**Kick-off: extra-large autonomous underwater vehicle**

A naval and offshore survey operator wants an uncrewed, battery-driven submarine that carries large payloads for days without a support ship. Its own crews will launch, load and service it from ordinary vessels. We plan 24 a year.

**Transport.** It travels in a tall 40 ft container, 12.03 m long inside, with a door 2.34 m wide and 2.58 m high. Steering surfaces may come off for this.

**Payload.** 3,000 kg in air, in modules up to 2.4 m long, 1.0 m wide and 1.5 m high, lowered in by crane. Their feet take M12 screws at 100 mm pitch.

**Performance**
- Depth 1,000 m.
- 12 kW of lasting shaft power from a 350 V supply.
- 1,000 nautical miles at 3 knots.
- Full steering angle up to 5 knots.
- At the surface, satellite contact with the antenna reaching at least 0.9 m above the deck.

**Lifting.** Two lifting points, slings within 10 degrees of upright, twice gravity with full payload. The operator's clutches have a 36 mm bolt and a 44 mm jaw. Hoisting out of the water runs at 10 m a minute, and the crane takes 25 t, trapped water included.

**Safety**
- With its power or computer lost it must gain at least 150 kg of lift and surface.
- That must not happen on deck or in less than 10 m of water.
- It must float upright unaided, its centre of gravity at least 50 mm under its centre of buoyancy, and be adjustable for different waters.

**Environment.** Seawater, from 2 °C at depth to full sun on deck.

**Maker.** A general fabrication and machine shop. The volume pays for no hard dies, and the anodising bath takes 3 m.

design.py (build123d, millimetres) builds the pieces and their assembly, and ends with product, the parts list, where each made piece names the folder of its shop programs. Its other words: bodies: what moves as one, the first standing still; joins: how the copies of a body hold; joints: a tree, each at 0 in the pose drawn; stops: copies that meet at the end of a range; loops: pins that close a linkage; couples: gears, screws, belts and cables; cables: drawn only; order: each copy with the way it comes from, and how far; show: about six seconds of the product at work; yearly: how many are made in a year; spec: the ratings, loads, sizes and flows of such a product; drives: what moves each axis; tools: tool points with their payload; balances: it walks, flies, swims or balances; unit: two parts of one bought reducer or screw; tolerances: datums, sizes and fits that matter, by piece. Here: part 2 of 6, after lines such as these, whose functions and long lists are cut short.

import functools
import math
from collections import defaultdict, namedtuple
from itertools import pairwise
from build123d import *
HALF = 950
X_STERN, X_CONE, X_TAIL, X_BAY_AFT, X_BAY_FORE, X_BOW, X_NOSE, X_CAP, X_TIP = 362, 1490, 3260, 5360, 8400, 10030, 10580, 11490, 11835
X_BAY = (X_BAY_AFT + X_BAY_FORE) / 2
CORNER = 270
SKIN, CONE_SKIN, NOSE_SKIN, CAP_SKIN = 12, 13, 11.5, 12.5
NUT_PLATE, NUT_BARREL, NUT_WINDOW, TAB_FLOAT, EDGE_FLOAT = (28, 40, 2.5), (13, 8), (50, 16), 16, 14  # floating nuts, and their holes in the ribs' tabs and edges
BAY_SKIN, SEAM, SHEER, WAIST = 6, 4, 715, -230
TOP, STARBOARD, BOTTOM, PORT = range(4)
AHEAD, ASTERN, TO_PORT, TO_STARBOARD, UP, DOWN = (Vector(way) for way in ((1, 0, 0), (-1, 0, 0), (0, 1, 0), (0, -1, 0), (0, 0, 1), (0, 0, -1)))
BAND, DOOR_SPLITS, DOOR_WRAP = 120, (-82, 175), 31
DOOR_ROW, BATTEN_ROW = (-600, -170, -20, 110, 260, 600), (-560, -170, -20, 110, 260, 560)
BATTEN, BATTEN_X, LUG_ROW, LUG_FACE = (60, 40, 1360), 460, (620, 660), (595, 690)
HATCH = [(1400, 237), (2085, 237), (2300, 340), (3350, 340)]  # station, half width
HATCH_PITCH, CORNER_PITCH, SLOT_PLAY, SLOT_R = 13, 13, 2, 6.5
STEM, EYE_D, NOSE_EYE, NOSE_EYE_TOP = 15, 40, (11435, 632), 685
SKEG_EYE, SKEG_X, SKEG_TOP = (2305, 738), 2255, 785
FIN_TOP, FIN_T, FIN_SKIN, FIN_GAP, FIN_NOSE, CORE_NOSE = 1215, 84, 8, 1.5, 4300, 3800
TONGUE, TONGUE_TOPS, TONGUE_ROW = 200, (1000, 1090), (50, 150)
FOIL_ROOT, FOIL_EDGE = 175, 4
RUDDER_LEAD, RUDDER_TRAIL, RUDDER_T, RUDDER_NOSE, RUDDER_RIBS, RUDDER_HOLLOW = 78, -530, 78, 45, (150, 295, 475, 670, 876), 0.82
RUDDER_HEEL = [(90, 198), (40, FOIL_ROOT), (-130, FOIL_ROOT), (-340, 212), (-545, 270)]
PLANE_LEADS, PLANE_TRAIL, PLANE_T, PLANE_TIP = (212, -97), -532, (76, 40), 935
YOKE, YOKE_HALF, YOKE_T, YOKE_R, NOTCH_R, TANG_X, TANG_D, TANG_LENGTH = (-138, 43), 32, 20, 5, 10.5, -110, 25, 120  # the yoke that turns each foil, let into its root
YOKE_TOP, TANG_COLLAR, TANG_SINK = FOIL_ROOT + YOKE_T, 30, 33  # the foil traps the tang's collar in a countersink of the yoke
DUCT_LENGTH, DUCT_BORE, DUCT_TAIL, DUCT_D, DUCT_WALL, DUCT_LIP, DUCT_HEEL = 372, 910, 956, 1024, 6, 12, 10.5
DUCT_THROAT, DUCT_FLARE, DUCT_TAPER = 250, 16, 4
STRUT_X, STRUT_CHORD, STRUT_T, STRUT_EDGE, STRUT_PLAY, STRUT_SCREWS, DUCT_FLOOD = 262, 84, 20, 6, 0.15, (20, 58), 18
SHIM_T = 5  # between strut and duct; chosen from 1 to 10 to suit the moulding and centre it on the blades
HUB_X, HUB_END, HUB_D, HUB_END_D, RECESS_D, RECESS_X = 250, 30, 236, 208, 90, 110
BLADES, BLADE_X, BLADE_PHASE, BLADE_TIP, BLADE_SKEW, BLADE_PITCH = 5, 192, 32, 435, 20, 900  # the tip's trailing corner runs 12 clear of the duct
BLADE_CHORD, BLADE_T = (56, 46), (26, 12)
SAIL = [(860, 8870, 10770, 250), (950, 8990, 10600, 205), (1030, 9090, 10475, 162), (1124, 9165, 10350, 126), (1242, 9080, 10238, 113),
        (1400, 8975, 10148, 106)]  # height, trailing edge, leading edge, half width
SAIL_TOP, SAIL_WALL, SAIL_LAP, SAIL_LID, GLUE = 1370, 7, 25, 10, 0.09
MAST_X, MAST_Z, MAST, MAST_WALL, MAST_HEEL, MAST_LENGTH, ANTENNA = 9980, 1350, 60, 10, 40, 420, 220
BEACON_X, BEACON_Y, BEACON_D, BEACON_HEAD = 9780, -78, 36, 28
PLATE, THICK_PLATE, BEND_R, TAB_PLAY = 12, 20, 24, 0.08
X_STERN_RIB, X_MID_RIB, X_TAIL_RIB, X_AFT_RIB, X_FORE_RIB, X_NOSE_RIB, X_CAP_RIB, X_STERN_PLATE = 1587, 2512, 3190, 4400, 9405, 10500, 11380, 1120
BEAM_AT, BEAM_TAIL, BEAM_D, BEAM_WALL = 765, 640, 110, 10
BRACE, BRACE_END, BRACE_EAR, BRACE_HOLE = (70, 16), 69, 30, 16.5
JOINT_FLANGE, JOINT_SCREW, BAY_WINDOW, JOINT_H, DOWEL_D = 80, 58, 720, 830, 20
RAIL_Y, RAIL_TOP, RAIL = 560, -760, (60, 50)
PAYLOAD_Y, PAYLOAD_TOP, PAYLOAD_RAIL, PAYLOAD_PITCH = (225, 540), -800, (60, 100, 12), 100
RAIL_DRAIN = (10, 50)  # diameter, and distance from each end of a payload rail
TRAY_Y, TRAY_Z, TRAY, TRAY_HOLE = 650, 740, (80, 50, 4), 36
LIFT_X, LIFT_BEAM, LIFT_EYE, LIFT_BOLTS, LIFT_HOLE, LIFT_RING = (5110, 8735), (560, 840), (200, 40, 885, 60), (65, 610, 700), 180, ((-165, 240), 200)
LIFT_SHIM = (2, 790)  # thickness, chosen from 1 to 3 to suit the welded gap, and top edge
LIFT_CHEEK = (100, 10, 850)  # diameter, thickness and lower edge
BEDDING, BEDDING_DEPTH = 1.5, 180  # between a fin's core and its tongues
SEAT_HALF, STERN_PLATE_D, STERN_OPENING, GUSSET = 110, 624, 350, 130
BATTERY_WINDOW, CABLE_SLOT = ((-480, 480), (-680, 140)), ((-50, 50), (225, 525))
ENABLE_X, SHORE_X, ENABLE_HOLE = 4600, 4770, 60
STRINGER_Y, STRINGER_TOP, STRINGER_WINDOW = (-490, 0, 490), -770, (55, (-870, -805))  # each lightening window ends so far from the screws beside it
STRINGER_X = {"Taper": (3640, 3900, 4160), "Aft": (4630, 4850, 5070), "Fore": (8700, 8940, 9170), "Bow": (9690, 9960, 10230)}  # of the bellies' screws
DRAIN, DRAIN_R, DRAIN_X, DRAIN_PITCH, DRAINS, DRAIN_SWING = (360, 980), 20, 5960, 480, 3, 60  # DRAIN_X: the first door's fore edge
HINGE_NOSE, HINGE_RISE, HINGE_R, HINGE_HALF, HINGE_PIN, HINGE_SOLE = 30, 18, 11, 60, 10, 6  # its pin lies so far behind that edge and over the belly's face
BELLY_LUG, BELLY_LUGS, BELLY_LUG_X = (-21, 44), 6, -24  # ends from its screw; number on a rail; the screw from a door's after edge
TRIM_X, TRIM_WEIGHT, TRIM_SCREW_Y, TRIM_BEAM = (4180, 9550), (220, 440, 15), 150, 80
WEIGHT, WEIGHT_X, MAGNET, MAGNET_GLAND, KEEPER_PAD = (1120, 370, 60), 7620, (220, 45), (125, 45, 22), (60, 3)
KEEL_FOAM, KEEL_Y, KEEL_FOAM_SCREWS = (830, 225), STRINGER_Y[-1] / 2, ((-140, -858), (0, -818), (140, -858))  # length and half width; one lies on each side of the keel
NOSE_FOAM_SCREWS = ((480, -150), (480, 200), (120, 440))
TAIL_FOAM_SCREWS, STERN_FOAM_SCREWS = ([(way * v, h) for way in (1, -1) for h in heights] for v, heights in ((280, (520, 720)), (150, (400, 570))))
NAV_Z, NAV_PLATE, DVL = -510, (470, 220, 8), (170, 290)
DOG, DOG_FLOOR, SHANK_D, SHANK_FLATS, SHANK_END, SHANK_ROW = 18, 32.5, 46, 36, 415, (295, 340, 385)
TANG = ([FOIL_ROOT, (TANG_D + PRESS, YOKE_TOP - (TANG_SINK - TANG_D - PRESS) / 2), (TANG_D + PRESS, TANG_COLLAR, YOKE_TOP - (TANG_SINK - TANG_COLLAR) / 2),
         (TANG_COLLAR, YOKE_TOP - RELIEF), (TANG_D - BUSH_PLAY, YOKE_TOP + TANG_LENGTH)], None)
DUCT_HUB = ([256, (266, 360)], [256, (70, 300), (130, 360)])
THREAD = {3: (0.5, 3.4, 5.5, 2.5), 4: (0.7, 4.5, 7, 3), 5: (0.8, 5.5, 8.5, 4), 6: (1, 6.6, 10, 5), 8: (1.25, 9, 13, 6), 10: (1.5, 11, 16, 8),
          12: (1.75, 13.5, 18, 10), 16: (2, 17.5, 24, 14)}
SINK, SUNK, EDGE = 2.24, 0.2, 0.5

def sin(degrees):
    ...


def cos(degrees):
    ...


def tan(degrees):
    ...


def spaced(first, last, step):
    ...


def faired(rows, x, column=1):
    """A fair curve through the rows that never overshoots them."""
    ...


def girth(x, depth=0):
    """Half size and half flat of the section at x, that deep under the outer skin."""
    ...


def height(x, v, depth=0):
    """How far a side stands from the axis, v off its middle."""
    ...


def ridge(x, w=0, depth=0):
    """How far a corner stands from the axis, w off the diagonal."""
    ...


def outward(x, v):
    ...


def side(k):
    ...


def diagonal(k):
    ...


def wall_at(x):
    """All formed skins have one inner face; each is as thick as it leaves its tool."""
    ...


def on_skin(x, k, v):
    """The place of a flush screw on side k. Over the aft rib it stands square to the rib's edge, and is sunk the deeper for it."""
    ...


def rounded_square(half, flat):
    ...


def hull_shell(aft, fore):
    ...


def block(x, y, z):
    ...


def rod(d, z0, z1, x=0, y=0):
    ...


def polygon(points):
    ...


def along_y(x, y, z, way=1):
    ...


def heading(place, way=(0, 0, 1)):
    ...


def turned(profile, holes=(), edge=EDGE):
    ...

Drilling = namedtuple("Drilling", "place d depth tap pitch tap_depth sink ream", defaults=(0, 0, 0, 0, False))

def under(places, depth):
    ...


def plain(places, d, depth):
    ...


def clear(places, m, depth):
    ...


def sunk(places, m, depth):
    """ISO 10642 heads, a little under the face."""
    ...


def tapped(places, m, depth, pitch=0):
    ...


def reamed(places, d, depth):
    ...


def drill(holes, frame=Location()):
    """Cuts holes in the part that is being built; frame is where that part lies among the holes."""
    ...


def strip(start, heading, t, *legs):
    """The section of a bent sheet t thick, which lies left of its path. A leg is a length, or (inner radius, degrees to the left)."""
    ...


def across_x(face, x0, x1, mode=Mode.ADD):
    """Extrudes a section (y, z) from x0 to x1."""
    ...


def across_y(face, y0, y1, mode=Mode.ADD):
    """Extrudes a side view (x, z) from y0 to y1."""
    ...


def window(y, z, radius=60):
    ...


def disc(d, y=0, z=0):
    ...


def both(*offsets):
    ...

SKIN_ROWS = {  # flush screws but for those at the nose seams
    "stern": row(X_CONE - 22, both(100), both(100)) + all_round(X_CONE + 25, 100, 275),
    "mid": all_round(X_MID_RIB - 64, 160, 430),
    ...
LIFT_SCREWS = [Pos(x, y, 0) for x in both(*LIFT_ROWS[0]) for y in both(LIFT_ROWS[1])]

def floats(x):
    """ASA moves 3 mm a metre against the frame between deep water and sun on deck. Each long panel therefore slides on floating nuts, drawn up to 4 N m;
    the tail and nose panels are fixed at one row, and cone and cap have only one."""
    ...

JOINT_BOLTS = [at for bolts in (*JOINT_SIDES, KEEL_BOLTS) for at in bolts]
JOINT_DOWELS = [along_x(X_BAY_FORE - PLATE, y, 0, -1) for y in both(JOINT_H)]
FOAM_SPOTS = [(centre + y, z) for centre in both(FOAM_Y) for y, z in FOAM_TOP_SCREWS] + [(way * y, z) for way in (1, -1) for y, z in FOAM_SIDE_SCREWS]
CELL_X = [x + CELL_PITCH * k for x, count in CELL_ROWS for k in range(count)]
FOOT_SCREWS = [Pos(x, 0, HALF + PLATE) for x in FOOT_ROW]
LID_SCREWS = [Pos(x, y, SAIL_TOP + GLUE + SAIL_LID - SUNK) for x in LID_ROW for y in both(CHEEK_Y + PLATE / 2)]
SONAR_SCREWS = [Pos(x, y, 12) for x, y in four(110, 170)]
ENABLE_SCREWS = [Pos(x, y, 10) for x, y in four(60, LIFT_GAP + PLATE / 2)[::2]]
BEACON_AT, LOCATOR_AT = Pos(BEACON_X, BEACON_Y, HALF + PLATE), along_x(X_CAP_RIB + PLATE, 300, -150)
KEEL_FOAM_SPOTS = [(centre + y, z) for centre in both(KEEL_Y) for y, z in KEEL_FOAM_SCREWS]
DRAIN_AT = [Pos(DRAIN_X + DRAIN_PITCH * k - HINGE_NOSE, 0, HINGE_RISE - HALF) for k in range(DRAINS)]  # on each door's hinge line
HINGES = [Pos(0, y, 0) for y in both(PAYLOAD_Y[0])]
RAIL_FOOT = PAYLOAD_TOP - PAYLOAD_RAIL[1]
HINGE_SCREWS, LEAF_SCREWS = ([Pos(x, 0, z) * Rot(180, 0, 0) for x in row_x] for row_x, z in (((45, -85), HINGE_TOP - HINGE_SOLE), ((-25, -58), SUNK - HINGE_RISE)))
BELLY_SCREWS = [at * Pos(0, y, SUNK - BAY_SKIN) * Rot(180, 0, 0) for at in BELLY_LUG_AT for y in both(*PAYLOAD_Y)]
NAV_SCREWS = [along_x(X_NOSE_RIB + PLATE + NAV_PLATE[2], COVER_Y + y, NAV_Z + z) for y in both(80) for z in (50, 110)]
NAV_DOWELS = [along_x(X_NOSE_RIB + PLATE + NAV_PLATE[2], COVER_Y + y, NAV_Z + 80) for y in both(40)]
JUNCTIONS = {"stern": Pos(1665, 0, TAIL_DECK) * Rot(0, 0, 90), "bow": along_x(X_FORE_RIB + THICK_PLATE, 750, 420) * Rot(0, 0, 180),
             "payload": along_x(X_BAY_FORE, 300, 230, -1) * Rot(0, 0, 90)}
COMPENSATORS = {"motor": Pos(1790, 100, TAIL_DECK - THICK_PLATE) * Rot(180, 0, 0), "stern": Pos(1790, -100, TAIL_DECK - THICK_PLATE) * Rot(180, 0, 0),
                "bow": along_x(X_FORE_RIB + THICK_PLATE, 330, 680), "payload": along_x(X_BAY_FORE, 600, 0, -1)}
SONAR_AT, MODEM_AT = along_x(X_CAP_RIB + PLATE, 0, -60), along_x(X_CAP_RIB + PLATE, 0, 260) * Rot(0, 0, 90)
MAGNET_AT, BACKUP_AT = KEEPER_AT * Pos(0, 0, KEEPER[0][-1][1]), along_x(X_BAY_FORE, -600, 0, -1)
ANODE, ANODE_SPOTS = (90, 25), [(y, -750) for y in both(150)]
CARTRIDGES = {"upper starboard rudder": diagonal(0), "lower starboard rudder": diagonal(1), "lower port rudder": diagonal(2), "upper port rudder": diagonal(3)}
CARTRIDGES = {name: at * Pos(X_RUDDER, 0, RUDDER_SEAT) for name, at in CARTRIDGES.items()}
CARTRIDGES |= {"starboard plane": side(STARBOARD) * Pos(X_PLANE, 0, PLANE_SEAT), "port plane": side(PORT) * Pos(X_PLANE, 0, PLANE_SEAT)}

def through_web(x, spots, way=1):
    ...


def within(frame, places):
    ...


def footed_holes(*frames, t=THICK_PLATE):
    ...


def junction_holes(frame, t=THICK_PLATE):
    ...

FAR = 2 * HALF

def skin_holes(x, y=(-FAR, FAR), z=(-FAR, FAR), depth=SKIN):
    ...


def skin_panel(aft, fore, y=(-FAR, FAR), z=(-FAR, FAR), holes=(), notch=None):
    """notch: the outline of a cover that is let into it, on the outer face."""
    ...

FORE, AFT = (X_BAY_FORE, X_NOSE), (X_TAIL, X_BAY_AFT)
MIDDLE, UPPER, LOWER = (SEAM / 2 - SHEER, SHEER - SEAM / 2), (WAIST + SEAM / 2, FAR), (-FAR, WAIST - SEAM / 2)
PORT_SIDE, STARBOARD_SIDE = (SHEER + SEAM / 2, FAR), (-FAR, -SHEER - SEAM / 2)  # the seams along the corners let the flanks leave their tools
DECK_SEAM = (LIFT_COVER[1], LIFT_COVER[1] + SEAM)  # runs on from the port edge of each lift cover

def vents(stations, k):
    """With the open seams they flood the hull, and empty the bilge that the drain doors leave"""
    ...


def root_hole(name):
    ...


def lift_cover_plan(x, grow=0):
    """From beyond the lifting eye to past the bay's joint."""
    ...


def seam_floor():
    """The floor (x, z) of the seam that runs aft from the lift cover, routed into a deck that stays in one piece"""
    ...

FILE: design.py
def make_aft_deck():
    sockets = plain([Pos(x, 0, HALF) for x in (ENABLE_X, SHORE_X)], ENABLE_HOLE, SKIN + 4)  # for the enable plug and the shore socket
    floor = seam_floor()
    with BuildPart() as deck:
        add(skin_panel(*AFT, MIDDLE, (0, FAR), sockets, lift_cover_plan(LIFT_X[0], SEAM)))
        across_y(polygon([*floor, (floor[-1][0], FAR), (floor[0][0], FAR)]), *DECK_SEAM, Mode.SUBTRACT)
    return deck.part


def make_aft_belly():
    return skin_panel(*AFT, MIDDLE, (-FAR, 0), vents((4200, 5100), BOTTOM))


def make_aft_upper_port():
    return skin_panel(*AFT, PORT_SIDE, UPPER)


def make_aft_upper_starboard():
    return skin_panel(*AFT, STARBOARD_SIDE, UPPER)


def make_aft_lower_port():
    return skin_panel(*AFT, PORT_SIDE, LOWER)


def make_aft_lower_starboard():
    return skin_panel(*AFT, STARBOARD_SIDE, LOWER)


def make_tail_cone():
    return skin_panel(X_STERN, X_CONE, holes=[hole for name in CARTRIDGES if "rudder" in name for hole in root_hole(name)])


def seen_pitched(points, pitch):
    """Points of a tail panel as the router sees them, with the panel lying level."""
    return [(x * cos(pitch) + z * sin(pitch), y) for x, y, z in points]


def mirrored(points):
    return points + [(x, -y) for x, y in points[::-1]]


def hatch_outline():
    return mirrored(seen_pitched([(x, v, height(x, v)) for x, v in HATCH], HATCH_PITCH))


def corner_outline():
    """The corner panel's edge follows the inner edges of the hatches beside it."""
    edge = []
    for (x0, v0), (x1, v1) in pairwise(HATCH):
        for x in spaced(x0, x1, 110)[bool(edge):]:
            v = v0 + (v1 - v0) * (x - x0) / (x1 - x0) + SEAM / 2
            h = height(x, v, SKIN)
            edge.append((x, (h - v) * sin(45), (h + v) * sin(45)))
    return mirrored(seen_pitched(edge, CORNER_PITCH))


def slot(x0, x1, heights, width, pitch):
    (u0, _), (u1, _) = seen_pitched([(x0, 0, heights(x0, 0, SKIN)), (x1, 0, heights(x1, 0))], pitch)
    return window((u0 - 3 * SLOT_PLAY, u1 + 3 * SLOT_PLAY), both(width / 2 + SLOT_PLAY), SLOT_R)


def skeg_slots():
    return [slot(SKEG_X, X_MID_RIB - PLATE, height, STEM, HATCH_PITCH)]


def tongue_slots():
    return [slot(x, x + TONGUE, ridge, THICK_PLATE, CORNER_PITCH) for x in (X_STERN_RIB, X_MID_RIB)]


def tail_panel(frame, outline, pitch, slots, holes):
    with BuildPart() as panel:
        add(frame.inverse() * hull_shell(X_CONE, X_TAIL))
        add(block((X_CONE + SEAM / 2, X_TAIL - SEAM / 2), both(FAR), (0, FAR)), mode=Mode.INTERSECT)
        for face, mode in [(polygon(outline), Mode.INTERSECT), *((face, Mode.SUBTRACT) for face in slots)]:
            extrude(Rot(0, -pitch, 0) * Pos(0, 0, -HALF / 2) * face, FAR, dir=(-sin(pitch), 0, cos(pitch)), mode=mode)
        drill(holes, frame)
    return panel.part


def tail_screws(k, on_hatch):
    spots = [(x, face, v) for spots in SKIN_ROWS.values() for x, face, v in spots if face == k and X_CONE < x < X_TAIL]
    return [on_skin(x, k, v) for x, _, v in spots if (abs(v) < faired(HATCH, x)) == on_hatch]


def make_tail_hatch():
    return tail_panel(side(TOP), hatch_outline(), HATCH_PITCH, [], sunk(tail_screws(TOP, True), 8, SKIN + 2))


def make_belly_hatch():
    return tail_panel(side(TOP), hatch_outline(), HATCH_PITCH, skeg_slots(), sunk(tail_screws(TOP, True), 8, SKIN + 2))


def make_tail_corner():
    screws = [at for k in (TOP, STARBOARD) for at in tail_screws(k, False) if at.position.Y < 0 < at.position.Z]
    return tail_panel(diagonal(0), corner_outline(), CORNER_PITCH, tongue_slots(), sunk(screws, 8, SKIN + 2))


# ---- Payload bay: rolled aluminium. Modules are lowered in by crane with the deck off; the doors are screwed panels, for work at their sides
BAY_FLAT, BAY_R = HALF - CORNER, CORNER - BAY_SKIN
BAY_X, DOOR_X = (X_BAY_AFT + SEAM / 2, X_BAY_FORE - SEAM / 2), (X_BAY_AFT + BAND + SEAM / 2, X_BAY_FORE - BAND - SEAM / 2)
DOOR_PLAY = math.degrees(SEAM / CORNER)


def bay_shell(x, openings=(), holes=()):
    """The belly, with a band that runs up each flank at both ends of the doors."""
    leg, wrap = BAY_FLAT - SEAM / 2, 90 - DOOR_WRAP - DOOR_PLAY
    with BuildPart() as shell:
        start = (-BAY_FLAT - CORNER * sin(wrap), -BAY_FLAT - CORNER * cos(wrap))
        across_x(strip(start, -wrap, BAY_SKIN, (BAY_R, wrap), 2 * BAY_FLAT, (BAY_R, wrap)), *x)
        for x0 in (x[0], x[1] - BAND + SEAM):
            across_x(strip((-HALF, -SEAM / 2), -90, BAY_SKIN, leg, (BAY_R, 90), 2 * BAY_FLAT, (BAY_R, 90), leg), x0, x0 + BAND - SEAM)
        for opening in openings:
            extrude(Pos(0, 0, -HALF) * opening, BAY_SKIN, dir=(0, 0, 1), mode=Mode.SUBTRACT)
        drill([hole for ends in ((x[0], DOOR_X[0]), (DOOR_X[1], x[1])) for hole in skin_holes(ends, z=(-FAR, 0), depth=BAY_SKIN)] + list(holes))
    return shell.part


def make_bay_deck():
    return bay_shell(BAY_X)


def drain_plan(grow=0):
    return window((HINGE_NOSE - DRAIN[0] - grow, HINGE_NOSE + grow), both(DRAIN[1] / 2 + grow), DRAIN_R + grow)


def make_bay_belly():
    """Screwed to lugs under the payload rails. Drop weight and drain doors lie flush in it"""
    length, width, _ = WEIGHT
    weight = window([WEIGHT_X + x for x in both(length / 2 + SEAM)], both(width / 2 + SEAM), 40 + SEAM)
    return bay_shell(BAY_X, [weight, *(Pos(at.position.X, 0, 0) * drain_plan(SEAM) for at in DRAIN_AT)], sunk(BELLY_SCREWS, 8, BAY_SKIN + 2))


def make_drain_door():
    """Hinged at its fore edge, so that the stream helps its springs to keep it shut. 20 mm of head opens it as the vehicle is hoisted"""
    return level_plate(drain_plan(), BAY_SKIN - HINGE_RISE, BAY_SKIN, sunk([hinge * at for hinge in HINGES for at in LEAF_SCREWS], 6, BAY_SKIN + 2))


def make_belly_lug():
    """Welded under a payload rail. Behind a drain door it reaches over the opening, and the door shuts on it."""
    return upright_plate(rectangle(BELLY_LUG, (0, RAIL_FOOT + HALF - BAY_SKIN)), THICK_PLATE, tapped([Rot(180, 0, 0)], 8, 18))


def door_strip(section, z):
    with BuildPart() as door:
        across_x(section, *DOOR_X)
        drill(skin_holes(DOOR_X, (0, FAR), z, BAY_SKIN))
    return door.part


def make_upper_door():
    low = DOOR_SPLITS[1] + SEAM / 2
    return door_strip(strip((HALF, low), 90, BAY_SKIN, BAY_FLAT - low, (BAY_R, DOOR_WRAP)), (low, FAR))


def make_middle_door():
    low, high = DOOR_SPLITS
    return door_strip(strip((HALF, low + SEAM / 2), 90, BAY_SKIN, high - low - SEAM), DOOR_SPLITS)


def make_lower_door():
    high = DOOR_SPLITS[0] - SEAM / 2
    return door_strip(strip((HALF - BAY_SKIN, high), -90, BAY_SKIN, BAY_FLAT + high, (BAY_R, -DOOR_WRAP)), (-FAR, high))


def make_door_batten():
    width, depth, length = BATTEN
    with BuildPart() as batten:
        Box(width, depth, length, align=(Align.CENTER, Align.MAX, Align.CENTER))
        drill(tapped([along_y(0, 0, z) for z in BATTEN_ROW], 8, 22) + clear([along_y(0, 0, z) for z in both(*LUG_ROW)], 8, depth + 1))
    return batten.part


def make_door_lug():
    """Welded to a corner beam; takes the end of a door's batten."""
    face, (low, high) = HALF - BAY_SKIN - BATTEN[1], LUG_FACE
    outline = polygon([(face, low), (face, high), (BEAM_AT + 45, BEAM_AT + 25), (BEAM_AT - 15, BEAM_AT - 50), (face - 45, low)])
    with BuildPart() as lug:
        across_x(outline.cut(disc(BEAM_D, BEAM_AT, BEAM_AT)), *both(THICK_PLATE / 2))
        drill(tapped([along_y(0, face, z) for z in LUG_ROW], 8, 27))
    return lug.part


# ---- Fixed fins, drawn with the diagonal upright
FIN_R = FIN_T / 2
FIN_CENTRE = FIN_TOP - FIN_R
FIN_SCREWS = [along_y(x + dx, way * (FIN_R - SUNK), top - 60, way) for x, top in zip((X_STERN_RIB, X_MID_RIB), TONGUE_TOPS) for dx, way in zip(TONGUE_ROW, (1, -1))]


def fin_foot(x):
    """The fin skin's edge over the hull: its height on the legs, and its angle once it has run up into the crown."""
    over = ridge(x, FIN_R - FIN_SKIN) + FIN_GAP - FIN_CENTRE
    return FIN_CENTRE + min(over, 0), math.degrees(math.asin(min(max(over, 0) / (FIN_R - FIN_SKIN), 0.97)))


def fin_skin(aft, fore, holes):
    reach, leg = 1.5 * FIN_R, FIN_CENTRE - fin_foot(aft)[0] + 30
    keeps = []
    stations = spaced(aft - 10, fore + 10, 70)
    knee = min(spaced(X_TAIL, FIN_NOSE, 1), key=lambda x: abs(ridge(x, FIN_R - FIN_SKIN) + FIN_GAP - FIN_CENTRE))
    for x in sorted(stations + [knee] * (knee < fore)):
        foot, angle = fin_foot(x)
        y, z = reach * cos(angle), foot + reach * sin(angle)
        keeps.append(Wire.make_polygon([(x, 0, foot), (x, y, z), (x, y, FIN_TOP + reach), (x, -y, FIN_TOP + reach), (x, -y, z)]))
    with BuildPart() as skin:
        across_x(strip((FIN_R, FIN_CENTRE - leg), 90, FIN_SKIN, leg, (FIN_R - FIN_SKIN, 180), leg), aft, fore)
        add(Solid.make_loft(keeps, ruled=True), mode=Mode.INTERSECT)
        if holes:
            drill(holes)
    return skin.part


def make_fin_skin():
    return fin_skin(X_CONE, X_TAIL - SEAM / 2, sunk(FIN_SCREWS, 8, FIN_SKIN + 1))


def make_fin_nose():
    return fin_skin(X_TAIL + SEAM / 2, FIN_NOSE, [])


def tongue_room(depth):
    """From a tongue's upper after corner, with play for rolled plate, paint and the weldment's scatter."""
    return block((-2 * BEDDING, TONGUE + 2 * BEDDING), both(THICK_PLATE / 2 + BEDDING), (-depth, 2 * BEDDING))


def make_fin_bedding():
    """Injected through the screw holes once the core stands true. The tongue is waxed, so that the fin lifts off again."""
    with BuildPart() as bedding:
        add(tongue_room(BEDDING_DEPTH))
        add(block((0, TONGUE), both(THICK_PLATE / 2), (-BEDDING_DEPTH, 0)), mode=Mode.SUBTRACT)
        add([Pos(-X_STERN_RIB, 0, -TONGUE_TOPS[0]) * at * rod(THREAD[8][1], 0, -FIN_R) for at in FIN_SCREWS[:2]], mode=Mode.SUBTRACT)
    return bedding.part


def make_fin_core():
    r = FIN_R - FIN_SKIN - 0.1
    with BuildPart() as core:
        across_x(window(both(r), (0, FIN_CENTRE + r), r - 0.01), X_CONE, CORE_NOSE)
        across_y(polygon([*((x, ridge(x) + 4) for x in spaced(X_CONE, CORE_NOSE, 150)), (CORE_NOSE, FAR), (X_CONE, FAR)]), -FIN_T, FIN_T, Mode.INTERSECT)
        for x, top in zip((X_STERN_RIB, X_MID_RIB), TONGUE_TOPS):
            add(Pos(x, 0, top) * tongue_room(top), mode=Mode.SUBTRACT)
        add([at * rod(THREAD[8][1], 0, -FIN_T + FIN_SKIN + 12) for at in FIN_SCREWS], mode=Mode.SUBTRACT)
    return core.part


# ---- Rudders and bow planes, drawn on their actuator's axis
def foil(lead, trail, thick, nose, edge=FOIL_EDGE):
    """A symmetric section along x: an elliptic nose, and parabolic flanks that end in a land."""
    shoulder, edges = lead - nose, [Edge.make_line((trail, -edge / 2), (trail, edge / 2))]
    for t in (thick / 2, -thick / 2):
        edges.append(Edge.make_bezier((lead, 0), (lead, 0.55 * t), (shoulder + 0.55 * nose, t), (shoulder, t)))
        edges.append(Edge.make_bezier((shoulder, t), ((shoulder + trail) / 2, t), (trail, math.copysign(edge / 2, t))))
    return Wire(edges)


def rudder_bays():
    """The rudder before its heel is cut: four bays that dip between the ribs, and a round tip."""
    section = lambda z, fullness: Pos(0, 0, z) * foil(RUDDER_LEAD, RUDDER_TRAIL, RUDDER_T * fullness, RUDDER_NOSE)
    bays = [Solid.make_loft([section(a, 1), section((a + b) / 2, RUDDER_HOLLOW), section(b, 1)]) for a, b in pairwise(RUDDER_RIBS)]
    shoulder = RUDDER_LEAD - RUDDER_NOSE
    tip = [Pos(0, 0, RUDDER_RIBS[-1] + RUDDER_T / 2 * sin(a))
           * foil(RUDDER_LEAD - 20 * (1 - cos(a)), shoulder + (RUDDER_TRAIL - shoulder) * math.sqrt(1 - sin(a)), RUDDER_T * cos(a), RUDDER_NOSE - 20 * (1 - cos(a)))
           for a in spaced(0, 80, 16)]
    return [*bays, Solid.make_loft(tip)]


def plane_blank(root=FOIL_ROOT):
    def section(z):
        share = (z - FOIL_ROOT) / (PLANE_TIP - FOIL_ROOT)
        lead, thick = (a + (b - a) * share for a, b in (PLANE_LEADS, PLANE_T))
        return Pos(0, 0, z) * foil(lead, PLANE_TRAIL, thick, 0.27 * (lead - PLANE_TRAIL))
    return Solid.make_loft([section(root), section(PLANE_TIP)], ruled=True)


def yoke_notch():
    """In a foil's root, seen from the side; its lower corners lie outside the foil."""
    return window((YOKE[0] - NOTCH_R - 0.5, YOKE[1] + NOTCH_R + 0.5), (YOKE_TOP - 38, YOKE_TOP), NOTCH_R)


def foil_socket():
    """For the stock's shank and for the yoke's tang."""
    shank, tang = (Pos(x, 0, YOKE_TOP) * Rot(180, 0, 0) for x in (0, TANG_X))
    return plain([shank], SHANK_D, SHANK_END - YOKE_TOP + 3) + plain([tang], TANG_D, TANG_LENGTH + 3)


def make_foil_yoke():
    """Sits on the stock's flats, and turns the foil by its tang: the rated 260 N m are 2.4 kN there, and 4 MPa on the plastic."""
    plan = window(YOKE, both(YOKE_HALF), 8).cut(window(both(SHANK_FLATS / 2), both(SHANK_D / 2), YOKE_R))
    return level_plate(plan, YOKE_TOP, YOKE_T, [Drilling(Pos(TANG_X, 0, YOKE_TOP), TANG_D, YOKE_T + 2, sink=TANG_SINK, ream=True)])


def make_foil_tang():
    return turned(TANG, edge=1)


def make_rudder():
    with BuildPart() as rudder:
        add(rudder_bays())
        across_y(polygon([*RUDDER_HEEL, (RUDDER_HEEL[-1][0], 0), (RUDDER_HEEL[0][0], 0)]), -RUDDER_T, RUDDER_T, Mode.SUBTRACT)
        across_y(yoke_notch(), -RUDDER_T, RUDDER_T, Mode.SUBTRACT)
        drill(foil_socket() + sunk(foil_screws("rudder"), 10, RUDDER_T / 2))
    return rudder.part


def make_bow_plane():
    with BuildPart() as plane:
        add(plane_blank())
        across_y(yoke_notch(), -RUDDER_T, RUDDER_T, Mode.SUBTRACT)
        drill(foil_socket() + sunk(foil_screws("plane"), 10, RUDDER_T / 2))
    return plane.part


def foil_screws(kind):
    """Three screws through each flank keep the foil on its stock, their heads under the lowest edge of their seats"""
    def flank(z):
        if "plane" in kind:
            return (PLANE_T[0] + (PLANE_T[1] - PLANE_T[0]) * (z - FOIL_ROOT) / (PLANE_TIP - FOIL_ROOT)) / 2 - 0.6
        share = next((z - a) / (b - a) for a, b in pairwise(RUDDER_RIBS) if z < b)
        return RUDDER_T / 2 * (1 - 4 * (1 - RUDDER_HOLLOW) * share * (1 - share)) - 0.2
    return [along_y(0, way * (min(flank(z + edge) for edge in both(11)) - SUNK), z, way) for way in (1, -1) for z in SHANK_ROW]


# ---- Duct and propeller, drawn along z
def duct_bore(x):
    return DUCT_BORE / 2 + (x - DUCT_THROAT) * tan(DUCT_FLARE)


def duct_skin(x):
    return DUCT_D / 2 - (DUCT_LENGTH - DUCT_LIP - x) * tan(DUCT_TAPER)


def duct_section():
    bore, tail, outer = DUCT_BORE / 2, DUCT_TAIL / 2, DUCT_D / 2
    mouth, lip = (duct_bore(STRUT_X + STRUT_CHORD), STRUT_X + STRUT_CHORD), (outer - DUCT_LIP, DUCT_LENGTH)
    with BuildSketch() as section:
        with BuildLine():
            Line((bore, 150), (bore, DUCT_THROAT))
            Line((bore, DUCT_THROAT), mouth)
            Bezier(mouth, (mouth[0] + 16 * tan(DUCT_FLARE), mouth[1] + 16), (lip[0] - 9, DUCT_LENGTH), lip)
            TangentArc(lip, (outer, DUCT_LENGTH - DUCT_LIP), tangent=(1, 0))
            Line((outer, DUCT_LENGTH - DUCT_LIP), (duct_skin(DUCT_THROAT), DUCT_THROAT))
            Bezier((duct_skin(DUCT_THROAT), DUCT_THROAT), (duct_skin(210), 210), (tail + 4, 130), (tail, DUCT_HEEL))
            ThreePointArc((tail, DUCT_HEEL), (tail - DUCT_HEEL, 0), (tail - 2 * DUCT_HEEL, DUCT_HEEL))
            Bezier((tail - 2 * DUCT_HEEL, DUCT_HEEL), (bore, 70), (bore, 150))
        make_face()
    return Plane.XZ * section.face()


STRUTS = [Rot(0, 0, 45 + 90 * k) for k in range(4)]
STRUT_GAP = (STRUT_PLAY + SHIM_T) / cos(DUCT_FLARE)
DUCT_SEATS = [Pos(duct_bore(STRUT_X + z), 0, STRUT_X + z) * Rot(0, 90 + DUCT_FLARE, 0) for z in STRUT_SCREWS]
STRUT_TAPS = under(DUCT_SEATS, STRUT_PLAY + SHIM_T)
DUCT_SCREWS = [strut * at * Pos(0, 0, DUCT_WALL) for strut in STRUTS for at in DUCT_SEATS]


def duct_holes():
    """The screws clamp the inner wall. They go in by holes in the outer one, through which the hollow also floods"""
    mouths = [strut * at * Pos(0, 0, (duct_skin(STRUT_X + z) - duct_bore(STRUT_X + z)) / cos(DUCT_FLARE - DUCT_TAPER) + 2)
              for strut in STRUTS for at, z in zip(DUCT_SEATS, STRUT_SCREWS)]
    return plain(mouths, DUCT_FLOOD, DUCT_WALL + 8) + clear(DUCT_SCREWS, 8, DUCT_WALL + 2)


def make_duct():
    hollow = [Edge.make_spline([edge @ share for share in spaced(0, 1, 0.1)]) if edge.geom_type == GeomType.OFFSET else edge
              for edge in duct_section().outer_wire().offset_2d(-DUCT_WALL).edges()]
    with BuildPart() as duct:
        revolve(duct_section(), Axis.Z)
        revolve(Face(Wire(hollow)), Axis.Z, mode=Mode.SUBTRACT)
        drill(duct_holes())
    return duct.part


STRUT_ROOT = DUCT_HUB[0][1][0] / 2


def make_duct_strut():
    ends = [(duct_bore(z) - STRUT_GAP, z) for z in (STRUT_X, STRUT_X + STRUT_CHORD)]
    with BuildPart() as strut:
        across_x(window(both(STRUT_T / 2), (STRUT_X, STRUT_X + STRUT_CHORD), STRUT_EDGE), STRUT_ROOT, DUCT_D / 2)
        across_y(polygon([*ends, *((DUCT_D, z) for _, z in ends[::-1])]), -STRUT_T, STRUT_T, Mode.SUBTRACT)
        drill(tapped(STRUT_TAPS, 8, 22))
    return strut.part


def make_duct_shim():
    """Drawn about the strut's after screw."""
    pitch = (STRUT_SCREWS[1] - STRUT_SCREWS[0]) / cos(DUCT_FLARE)
    return level_plate(window((-pitch - 18, 18), both(STRUT_T / 2), STRUT_EDGE), SHIM_T, SHIM_T, clear([Pos(x, 0, SHIM_T) for x in (0, -pitch)], 8, SHIM_T + 1))


BLADE_SPAN = (HUB_D / 2, BLADE_TIP * cos(BLADE_SKEW))

def blade_section(r):
    """Of a right-handed blade along z, skewed back toward its tip."""
    share = (r - BLADE_SPAN[0]) / (BLADE_SPAN[1] - BLADE_SPAN[0])
    chord, thick = (a + (b - a) * share for a, b in (BLADE_CHORD, BLADE_T))
    skew, angle = r * tan(BLADE_SKEW) * share ** 2, math.degrees(math.atan(BLADE_PITCH / (2 * math.pi * r)))
    return Pos(-skew, 0, r) * Rot(0, 0, angle) * foil(chord / 2, -chord / 2, thick, 0.35 * chord, 2)


def make_propeller_blade():
    with BuildPart() as blade:
        add(Solid.make_loft([blade_section(r) for r in spaced(*BLADE_SPAN, 45)]))
    return blade.part


# ---- Sail
def sail_point(z, p, depth=0):
    """The port flank at height z, from the leading edge (p = 0) to the trailing edge (p = 1), that deep under its face."""
    def face(z, p):
        trail, lead, half = (faired(SAIL, z, column) for column in (1, 2, 3))
        return Vector(lead - (lead - trail) * p * p, (half + SAIL_LAP) * 2.6 * p * (1 - p * p) - SAIL_LAP, z)

    run = (face(z, p + 0.001) - face(z, p - 0.001)).normalized()
    out = Vector(run.Y, -run.X, 0)
    return face(z, p) - out * depth * math.hypot(1, (face(z + 0.5, p) - face(z - 0.5, p)).dot(out))


@functools.cache
def sail_body(depth):
    sections = []
    for z in spaced(SAIL[0][0] + 15 - depth, SAIL[-1][0] - 10 + depth, 25):
        points = [sail_point(z, p, depth) for p in spaced(0, 1, 0.05)]
        sections.append(Wire([Edge.make_spline(points, parameters=list(range(len(points)))), Edge.make_line(points[-1], points[0])]))
    return Solid.make_loft(sections)


def deck_line():
    return [(x, height(x, 0) + 0.03) for x in (SAIL[0][1], *spaced(X_BOW, SAIL[0][2], 30))]


def sail_half(way):
    with BuildPart() as half:
        add(sail_body(0))
        add(sail_body(SAIL_WALL), mode=Mode.SUBTRACT)
        across_y(polygon([*deck_line(), (SAIL[0][2], SAIL_TOP), (SAIL[0][1], SAIL_TOP)]), 0, HALF, Mode.INTERSECT)
        if way < 0:
            mirror(about=Plane.XZ, mode=Mode.REPLACE)
    return half.part


def make_port_sail():
    return sail_half(1)


def make_starboard_sail():
    return sail_half(-1)


def sail_plate(z, t, depth, base):
    """A plate on base that has the sail's outline at height z, that deep under its face."""
    flank = [Vector(point.X, point.Y, base) for point in (sail_point(z, p, depth) for p in spaced(0, 1, 0.05))]
    extrude(Face(Wire([Edge.make_spline(flank), Edge.make_line(flank[-1], flank[0])])), t, dir=(0, 0, 1))
    split(bisect_by=Plane.XZ, keep=Keep.BOTTOM)
    mirror(about=Plane.XZ)


def make_sail_top():
    with BuildPart() as top:
        sail_plate(SAIL_TOP, SAIL_LID, 0, SAIL_TOP + GLUE)
        mast_slot = window((MAST_X - MAST_LENGTH - ANTENNA - 5, MAST_X + MAST_HEEL + 16), both(MAST / 2 + 3), 5)
        extrude(Pos(0, 0, SAIL_TOP + GLUE) * mast_slot, SAIL_LID, dir=(0, 0, 1), mode=Mode.SUBTRACT)
        drill(sunk(LID_SCREWS, 6, SAIL_LID + 1) + plain([Pos(BEACON_X, BEACON_Y, SAIL_TOP + GLUE + SAIL_LID)], BEACON_HEAD + 2, SAIL_LID + 1))
    return top.part


# ======== Frame: three weldments, each built in a jig; the holes for skins, drives and joints are drilled after welding

Flange = namedtuple("Flange", "frame start rise leg span")


def flange(x, k, depth, end, v0, v1):
    """A tab of the rib at x that runs to the station end under side k, from v0 to v1, and touches the skin."""
    way, reach = math.copysign(1, end - x), BEND_R + PLATE
    stations = spaced(x + way * 1.5 * reach, end, 20)
    normal = outward(sum(stations) / len(stations), (v0 + v1) / 2)
    roll, rise = math.degrees(math.atan2(normal.Y, normal.Z)), -way * math.degrees(math.asin(normal.X))
    face = min(normal.dot(Vector(s - x, v, height(s, v, depth))) for s in stations for v in (v0, v1)) - TAB_PLAY
    middle = (v0 + v1) / 2 * cos(roll) - height((stations[0] + end) / 2, (v0 + v1) / 2, depth) * sin(roll)
    return Flange(side(k) * Rot(-roll, 0, 0) * Pos(x, middle, 0) * Rot(0, 0, 90 - 90 * way), (face - reach * (1 - sin(rise))) / cos(rise), rise,
                  (abs(end - x) - reach * (1 - sin(rise))) / cos(rise), abs(v1 - v0))


def flanged_rib(x, spans, openings, holes, depth=SKIN):
    """A web with its back at x, and tabs bent to lie under the skin; spans gives the tabs of each side."""
    web = (x, x + math.copysign(PLATE, spans[0][0][0] - x))
    tabs = [flange(x, k, depth, *span) for k in range(4) for span in spans[k % len(spans)]]
    with BuildPart() as rib:
        across_x(rounded_square(*min(girth(face, depth + 3) for face in web)).cut(*openings), *sorted(web))
        add([tab.frame * block((-1, PLATE + 1), both(FAR), (tab.start, FAR)) for tab in tabs], mode=Mode.SUBTRACT)
        for tab in tabs:
            section = strip((PLATE, tab.start), 90, PLATE, (BEND_R, tab.rise - 90), tab.leg)
            add(tab.frame * Solid.extrude(Plane.XZ.offset(tab.span / 2) * section, (0, tab.span, 0)))
        drill(holes)
    return rib.part


def tabs_at(end, offset, width):
    return [(end, v - width / 2, v + width / 2) for v in sorted(set(both(offset)))]


def split_for_stem(end, half):
    """Deck and belly tabs in two, flank tabs whole."""
    return [tabs_at(end, (half + STEM) / 2, half - STEM), tabs_at(end, 0, 2 * half)]


TABS = {"stern": (X_STERN_RIB, [tabs_at(X_CONE - 42, 100, 40) + tabs_at(X_CONE + 5, 275, 40)]), "tail": (X_TAIL_RIB, [tabs_at(X_TAIL + 45, 0, 800)]),
        "aft joint": (X_BAY_AFT, [tabs_at(X_BAY_AFT - JOINT_FLANGE, 0, 2 * BAY_FLAT)]), "fore joint": (X_BAY_FORE, [tabs_at(X_BAY_FORE + JOINT_FLANGE, 0, 2 * BAY_FLAT)]),
        "nose": (X_NOSE_RIB, split_for_stem(X_NOSE + 45, 610)), "cap": (X_CAP_RIB, split_for_stem(X_CAP + 45, 168))}  # of the ribs that have floating nuts


def nut_place(row_name, x, k, v):
    """Where a skin screw comes out behind its tab, or in the window under a rib's edge; +z points into the hull, and x along it."""
    screw = on_skin(x, k, v)
    if row_name in TABS:
        rib, spans = TABS[row_name]
        tab = flange(rib, k, SKIN, *next(span for span in spans[k % len(spans)] if span[1] < v < span[2]))
        seat = Plane(tab.frame * Pos(BEND_R + PLATE, 0, tab.start) * Rot(0, -tab.rise, 0) * Pos(0, 0, BEND_R))
    else:
        seat = Plane(screw * Pos(0, 0, SUNK - SKIN - PLATE))
    return Plane(seat.intersect(Axis(screw.position, heading(screw))), x_dir=AHEAD - seat.z_dir * seat.z_dir.X, z_dir=-seat.z_dir).location


def skin_taps(row_name, skin=SKIN, depth=PLATE + 4, loose=TAB_FLOAT):
    """Tapped, or wide over a floating nut."""
    places = [(x, on_skin(x, k, v) * Pos(0, 0, SUNK + SKIN - wall_at(x) - skin)) for x, k, v in SKIN_ROWS[row_name]]
    return tapped([at for x, at in places if not floats(x)], 8, depth) + plain([at for x, at in places if floats(x)], loose, PLATE + 2)


def anode_taps(x, way, t=PLATE):
    return tapped(through_web(x, ANODE_SPOTS, way), 10, t + 4)


def in_sectors(spots, sectors):
    return [tuple((side(k) * Pos(0, v, h)).position)[1:] for k in sectors for v, h in spots]


STERN_SECTORS = (TOP, STARBOARD, PORT)


def make_stern_bulkhead():
    openings = [disc(STERN_OPENING), *(disc(100, y, z) for y, z in in_sectors([(0, 300)], range(4)))]
    return flanged_rib(*TABS["stern"], openings, skin_taps("stern"))


def make_mid_tail_rib():
    foam = clear(through_web(X_MID_RIB, in_sectors(STERN_FOAM_SCREWS, STERN_SECTORS)), 12, PLATE + 1)
    openings = [window(both(330), (-140, 300)), *(window((way * 30, way * 260), (-520, -240)) for way in (1, -1))]
    return flanged_rib(X_MID_RIB, [tabs_at(X_MID_RIB - 87, 160, 80) + tabs_at(X_MID_RIB - 87, 430, 44)], openings, skin_taps("mid") + foam)


def make_tail_rib():
    foam = clear(through_web(X_TAIL_RIB + PLATE, in_sectors(TAIL_FOAM_SCREWS, range(4))), 12, PLATE + 1)
    return flanged_rib(*TABS["tail"], [window(both(400), (-140, 440)), window(both(400), (-480, -240))],
                       skin_taps("tail") + foam + anode_taps(X_TAIL_RIB + PLATE, 1))


def joint_holes(x):
    shift = Pos(x - X_BAY_FORE + PLATE, 0, 0)
    return clear(within(shift, JOINT_BOLTS), 16, PLATE + 1) + reamed(within(shift, JOINT_DOWELS), DOWEL_D, PLATE + 2)


def make_joint_bulkhead():
    holes = skin_taps("fore joint") + joint_holes(X_BAY_FORE) + clear(through_web(X_BAY_FORE, FOAM_SPOTS, -1), 12, PLATE + 1)
    return flanged_rib(*TABS["fore joint"], [window(*BATTERY_WINDOW), window(*CABLE_SLOT, 45)],
                       holes + anode_taps(X_BAY_FORE + PLATE, 1) + junction_holes(JUNCTIONS["payload"], PLATE) + footed_holes(COMPENSATORS["payload"], BACKUP_AT, t=PLATE))


def make_bay_rib():
    return flanged_rib(X_BAY_FORE, [tabs_at(X_BAY_FORE - BAND - 70, 0, 2 * BAY_FLAT)], [window(both(BAY_WINDOW), both(BAY_WINDOW))],
                       skin_taps("bay fore", BAY_SKIN) + joint_holes(X_BAY_FORE - PLATE), BAY_SKIN)


def make_nose_rib():
    holes = skin_taps("nose") + clear(through_web(X_NOSE_RIB + PLATE, FOAM_SPOTS + KEEL_FOAM_SPOTS), 12, PLATE + 1) + anode_taps(X_NOSE_RIB, -1)
    holes += tapped(under(NAV_SCREWS, NAV_PLATE[2]), 10, PLATE + 4) + reamed(under(NAV_DOWELS, NAV_PLATE[2]), 8, PLATE + 2)
    openings = [window(both(380), (0, 280)).fuse(window(CABLE_SLOT[0], (100, CABLE_SLOT[1][1]), 45)), window(both(200), (-680, -120))]
    return flanged_rib(*TABS["nose"], openings, holes)


def make_cap_rib():
    foam = clear(through_web(X_CAP_RIB + PLATE, [(way * y, z) for way in (1, -1) for y, z in NOSE_FOAM_SCREWS]), 12, PLATE + 1)
    sensors = tapped(within(SONAR_AT, under(SONAR_SCREWS, 12)), 10, PLATE + 4) + footed_holes(MODEM_AT, t=PLATE) + tapped([LOCATOR_AT], 10, PLATE + 4)
    openings = [window(both(200), (-400, -230)), *(window((way * 210, way * 400), (0, 300)) for way in (1, -1))]
    return flanged_rib(*TABS["cap"], openings, skin_taps("cap") + foam + sensors)


def plain_rib(x, row_name, holes):
    """The floating nuts of its skin screws lie in windows under its edge."""
    length, depth = NUT_WINDOW
    seats = [Plane((at.position.Y, at.position.Z, 0), x_dir=(*tuple(heading(at))[1:], 0)) for at in (nut_place(row_name, *spot) for spot in SKIN_ROWS[row_name])]
    openings = [window(*BATTERY_WINDOW), window(*CABLE_SLOT, 45), *(seat * window((0, depth), both(length / 2), 4) for seat in seats)]
    with BuildPart() as rib:
        across_x(rounded_square(*girth(x, SKIN + TAB_PLAY)).cut(*openings), x, x + THICK_PLATE)
        drill(skin_taps(row_name, loose=EDGE_FLOAT) + holes + anode_taps(x, -1, THICK_PLATE))
    return rib.part


def make_aft_rib():
    return plain_rib(X_AFT_RIB, "aft", clear(through_web(X_AFT_RIB + THICK_PLATE, FOAM_SPOTS), 12, THICK_PLATE + 1))


def make_fore_rib():
    keel = clear(through_web(X_FORE_RIB + THICK_PLATE, KEEL_FOAM_SPOTS), 12, THICK_PLATE + 1)
    return plain_rib(X_FORE_RIB, "fore", keel + junction_holes(JUNCTIONS["bow"]) + footed_holes(COMPENSATORS["bow"]))


# ---- Sawn members, drawn along x from 0
TAPER_BAY, AFT_BAY, BAY = (X_TAIL_RIB + PLATE, X_AFT_RIB), (X_AFT_RIB + THICK_PLATE, X_BAY_AFT - PLATE), (X_BAY_AFT + PLATE, X_BAY_FORE - PLATE)
FORE_BAY, BOW_BAY = (X_BAY_FORE + PLATE, X_FORE_RIB), (X_FORE_RIB + THICK_PLATE, X_NOSE_RIB)
BEAM_SLANT = math.degrees(math.atan((BEAM_AT - BEAM_TAIL) * math.sqrt(2) / (TAPER_BAY[1] - TAPER_BAY[0])))


def span(bay):
    return bay[1] - bay[0]


def member(section, bay, holes=()):
    with BuildPart() as bar:
        across_x(section, 0, span(bay))
        if holes:
            drill(holes)
    return bar.part


def beam_section():
    return disc(BEAM_D).cut(disc(BEAM_D - 2 * BEAM_WALL))


def rectangle(y, z):
    return polygon([(y[0], z[0]), (y[1], z[0]), (y[1], z[1]), (y[0], z[1])])


def beam(bay):
    """The cross holes take a brace's bolt; those that stay open flood and drain it."""
    mouths = [Pos(x, 0, 0) * side(k) * Pos(0, 0, BEAM_D / 2) for x in (BRACE_END, span(bay) - BRACE_END) for k in (TOP, PORT)]
    return member(beam_section(), bay, plain(mouths, BRACE_HOLE, BEAM_D + 2))


def make_aft_beam():
    return beam(AFT_BAY)


def make_bay_beam():
    return beam(BAY)


def make_fore_beam():
    return beam(FORE_BAY)


def make_bow_beam():
    return beam(BOW_BAY)


SLANT = Pos(TAPER_BAY[0], 0, BEAM_TAIL * math.sqrt(2)) * Rot(0, -BEAM_SLANT, 0)
BAYS = {"Taper": TAPER_BAY, "Aft": AFT_BAY, "Fore": FORE_BAY, "Bow": BOW_BAY}
HANDS = {"Port": 1, "Starboard": -1}


def beam_offset(x):
    return BEAM_AT - max(0, X_AFT_RIB - x) * (BEAM_AT - BEAM_TAIL) / span(TAPER_BAY)


def on_beam(x, way, up):
    """The outer flank of a corner beam; +z points outboard."""
    out = Vector(beam_offset(x - 1) - beam_offset(x), way, 0).normalized()
    return Plane(Vector(x, way * beam_offset(x), up * beam_offset(x)) + out * BEAM_D / 2, z_dir=out)


def brace_line(bay, way=1):
    """A brace's place and the length between its bolts. It falls away from the lifting eyes, so that it is pulled when the vehicle hangs."""
    ends = (bay[0] + BRACE_END, bay[1] - BRACE_END)
    high, low = ends if bay[1] > X_BAY else ends[::-1]
    top, run = on_beam(high, way, 1), on_beam(low, way, -1).origin - on_beam(high, way, 1).origin
    return Plane(top.origin, x_dir=run, z_dir=top.z_dir).location, run.length


def brace_bolts(bay):
    return [Pos(x, 0, BRACE[1]) for x in (0, brace_line(bay)[1])]


def brace(bay):
    """Its holes are reamed on the welded frame, through the beams."""
    width, t = BRACE
    with BuildPart() as bar:
        across_x(rectangle(both(width / 2), (0, t)), -BRACE_EAR, brace_line(bay)[1] + BRACE_EAR)
        drill(reamed(brace_bolts(bay), BRACE_HOLE, t + 2))
    return bar.part


def make_taper_brace():
    return brace(TAPER_BAY)


def make_aft_brace():
    return brace(AFT_BAY)


def make_bay_brace():
    """Behind the doors, which it relieves of the lift's shear. It is pulled from the top aft, where the overhang is the heavier"""
    return brace(BAY)


def make_fore_brace():
    return brace(FORE_BAY)


def make_bow_brace():
    return brace(BOW_BAY)


def make_slanted_beam():
    length, lead = span(TAPER_BAY) / cos(BEAM_SLANT), BEAM_D * tan(BEAM_SLANT)
    mouths = [(diagonal(k) * SLANT).inverse() * on_beam(x, way, 1).location for x in (TAPER_BAY[0] + BRACE_END, TAPER_BAY[1] - BRACE_END) for k, way in ((0, -1), (3, 1))]
    with BuildPart() as tube:
        across_x(beam_section(), -BEAM_D, length + BEAM_D)
        across_y(polygon([(lead, BEAM_D), (-lead, -BEAM_D), (length - lead, -BEAM_D), (length + lead, BEAM_D)]), -BEAM_D, BEAM_D, Mode.INTERSECT)
        drill(plain(mouths, BRACE_HOLE, BEAM_D + 2))
    return tube.part


def battery_rail(bay):
    return member(rectangle(both(RAIL[0] / 2), (-RAIL[1], 0)), bay, tapped([Pos(x - bay[0], 0, 0) for x in CELL_X if bay[0] < x < bay[1]], 16, 34))


def make_taper_battery_rail():
    return battery_rail(TAPER_BAY)


def make_aft_battery_rail():
    return battery_rail(AFT_BAY)


def make_fore_battery_rail():
    return battery_rail(FORE_BAY)


def make_bow_battery_rail():
    return battery_rail(BOW_BAY)


def make_payload_rail():
    """Payload face: M12 at 100 mm pitch. The two inner rails carry the drain doors' hinges."""
    width, depth, wall = PAYLOAD_RAIL
    section = rectangle(both(width / 2), (-depth, 0)).cut(rectangle(both(width / 2 - wall), (wall - depth, -wall)))
    hinges = [Pos(-BAY[0], 0, -PAYLOAD_TOP) * door * at for door in DRAIN_AT for at in under(HINGE_SCREWS, HINGE_SOLE)]
    d, inset = RAIL_DRAIN
    drains = plain([Pos(x, 0, -depth) * Rot(180, 0, 0) for x in (inset, span(BAY) - inset)], d, wall + 2)
    return member(section, BAY, tapped([Pos(span(BAY) / 2 + PAYLOAD_PITCH * k, 0, 0) for k in range(-13, 14)], 12, wall + 4) + tapped(hinges, 8, wall + 4) + drains)


def make_cable_tray():
    """The cross hole passes the nut of the bay's brace, and its socket."""
    width, depth, wall = TRAY
    section = rectangle(both(width / 2), (0, depth)).cut(rectangle(both(width / 2 - wall), (wall, depth)))
    return member(section, BAY, plain([along_y(BRACE_END, width / 2, BEAM_AT - TRAY_Z)], TRAY_HOLE, width + 2))


# ---- Plates
def upright_plate(side_view, t, holes=()):
    with BuildPart() as plate:
        across_y(side_view, -t / 2, t / 2)
        if holes:
            drill(holes)
    return plate.part


def level_plate(plan, top, t, holes=()):
    with BuildPart() as plate:
        extrude(Pos(0, 0, top) * plan, t, dir=(0, 0, -1))
        if holes:
            drill(holes)
    return plate.part


def lift_bolts(x, y):
    return [along_y(x + dx, y, z) for dx in both(LIFT_BOLTS[0]) for z in LIFT_BOLTS[1:]]


def make_aft_lift_beam():
    plug = tapped([Pos(x + at.position.X, 0, LIFT_BEAM[1]) for x in (ENABLE_X, SHORE_X) for at in ENABLE_SCREWS], 6, 18)
    return upright_plate(rectangle(AFT_BAY, LIFT_BEAM), PLATE, clear(lift_bolts(LIFT_X[0], PLATE / 2), 16, PLATE + 1) + plug)


def make_fore_lift_beam():
    return upright_plate(rectangle(FORE_BAY, LIFT_BEAM), PLATE, clear(lift_bolts(LIFT_X[1], PLATE / 2), 16, PLATE + 1))


def eye_bore(t):
    """Drilled in line through the eye and its cheeks, after welding."""
    _, eye, z, _ = LIFT_EYE
    return plain([along_y(0, t / 2, z)], eye, t + 2)


def make_lift_eye():
    """Lies just under the deck, and takes a clutch with a 36 mm bolt and a 44 mm jaw."""
    width, _, z, crown = LIFT_EYE
    shoulders = [(-crown * cos(20), z + crown * sin(20)), (-width / 2, z - 90), (-width / 2, LIFT_BEAM[0])]
    outline = polygon(shoulders + [(-x, z) for x, z in shoulders[::-1]]).fuse(disc(2 * crown, 0, z))
    return upright_plate(outline, THICK_PLATE, clear(lift_bolts(0, THICK_PLATE / 2), 16, THICK_PLATE + 1) + eye_bore(THICK_PLATE))


def make_lift_cheek():
    """One on each face of an eye, with a 7 mm TIG fillet all round. Its flat stays clear of the lift beams."""
    d, t, low = LIFT_CHEEK
    return upright_plate(disc(d, 0, LIFT_EYE[2]).cut(rectangle(both(d), (low - d, low))), t, eye_bore(t))


def make_lift_shim():
    """The eye drops between its beams with 4 mm to spare; a shim on each side then fills the gap."""
    t, top = LIFT_SHIM
    return upright_plate(window(both(LIFT_EYE[0] / 2), (LIFT_BEAM[0], top), 10), t, clear(lift_bolts(0, t / 2), 16, t + 1))


def make_lift_ring():
    """Bonded under the deck round its notch, with an elastic adhesive; carries the cover."""
    return level_plate(window(LIFT_RING[0], both(LIFT_RING[1]), 20).cut(disc(LIFT_HOLE)), 0, PLATE, tapped(LIFT_SCREWS, 8, PLATE + 4))


def make_deck_beam():
    aft = X_FORE_RIB + THICK_PLATE
    top = [(x, height(x, 0, SKIN + TAB_PLAY)) for x in (*spaced(X_NOSE_RIB, X_BOW, 80), aft)]
    return upright_plate(polygon([(aft, 780), (X_NOSE_RIB, 780), *top]), THICK_PLATE, tapped(under(FOOT_SCREWS, PLATE + SKIN), 10, 28))


def stringer(name):
    """Three in each bay carry the belly on floating nuts, under 1 m of flood water. The middle ones are the keel, which takes the pull of the lower tow eye."""
    (aft, fore), stations = BAYS[name], STRINGER_X[name]
    skin = lambda x: -height(x, STRINGER_Y[-1] + THICK_PLATE / 2, SKIN + TAB_PLAY)
    tab = {"Taper": X_TAIL + 45, "Aft": X_BAY_AFT - JOINT_FLANGE, "Fore": X_BAY_FORE + JOINT_FLANGE}.get(name)
    first, last = (tab + 30 if name in ("Taper", "Fore") else aft), (tab - 30 if name == "Aft" else fore)
    over_tab = lambda rib: [(x, skin(rib) + BEND_R + PLATE + 6) for x in sorted((rib, tab))]
    edge = [(x, skin(x)) for x in spaced(first, last, 60 if skin(first) != skin(last) else span(BAYS[name]))]
    outline = polygon([*(over_tab(aft) if first != aft else ()), *edge, *(over_tab(fore) if last != fore else ()), (fore, STRINGER_TOP), (aft, STRINGER_TOP)])
    screws = [on_skin(x, BOTTOM, 0) * Pos(0, 0, SUNK - SKIN) for x in stations]
    seats = [Plane((at.position.X, at.position.Z, 0), x_dir=(-heading(at).X, -heading(at).Z, 0)) for at in under(screws, PLATE)]
    land, heights = STRINGER_WINDOW
    openings = [seat * window((0, NUT_WINDOW[1]), both(NUT_WINDOW[0] / 2), 4) for seat in seats] + [window((a + land, b - land), heights, 25) for a, b in pairwise(stations)]
    return upright_plate(outline.cut(*openings), THICK_PLATE, plain(screws, EDGE_FLOAT, PLATE + 2))


def make_taper_stringer():
    return stringer("Taper")


def make_aft_stringer():
    return stringer("Aft")


def make_fore_stringer():
    return stringer("Fore")


def make_bow_stringer():
    return stringer("Bow")


TRIM_HOLES = [Pos(0, y, 0) for y in both(TRIM_SCREW_Y)]


def make_trim_beam():
    """Welded between two stringers, and drawn upside down; the trim weights are screwed under it."""
    return level_plate(rectangle(both(TRIM_BEAM / 2), both(KEEL_Y - THICK_PLATE / 2)), 0, THICK_PLATE, tapped(TRIM_HOLES, 16, THICK_PLATE + 5))
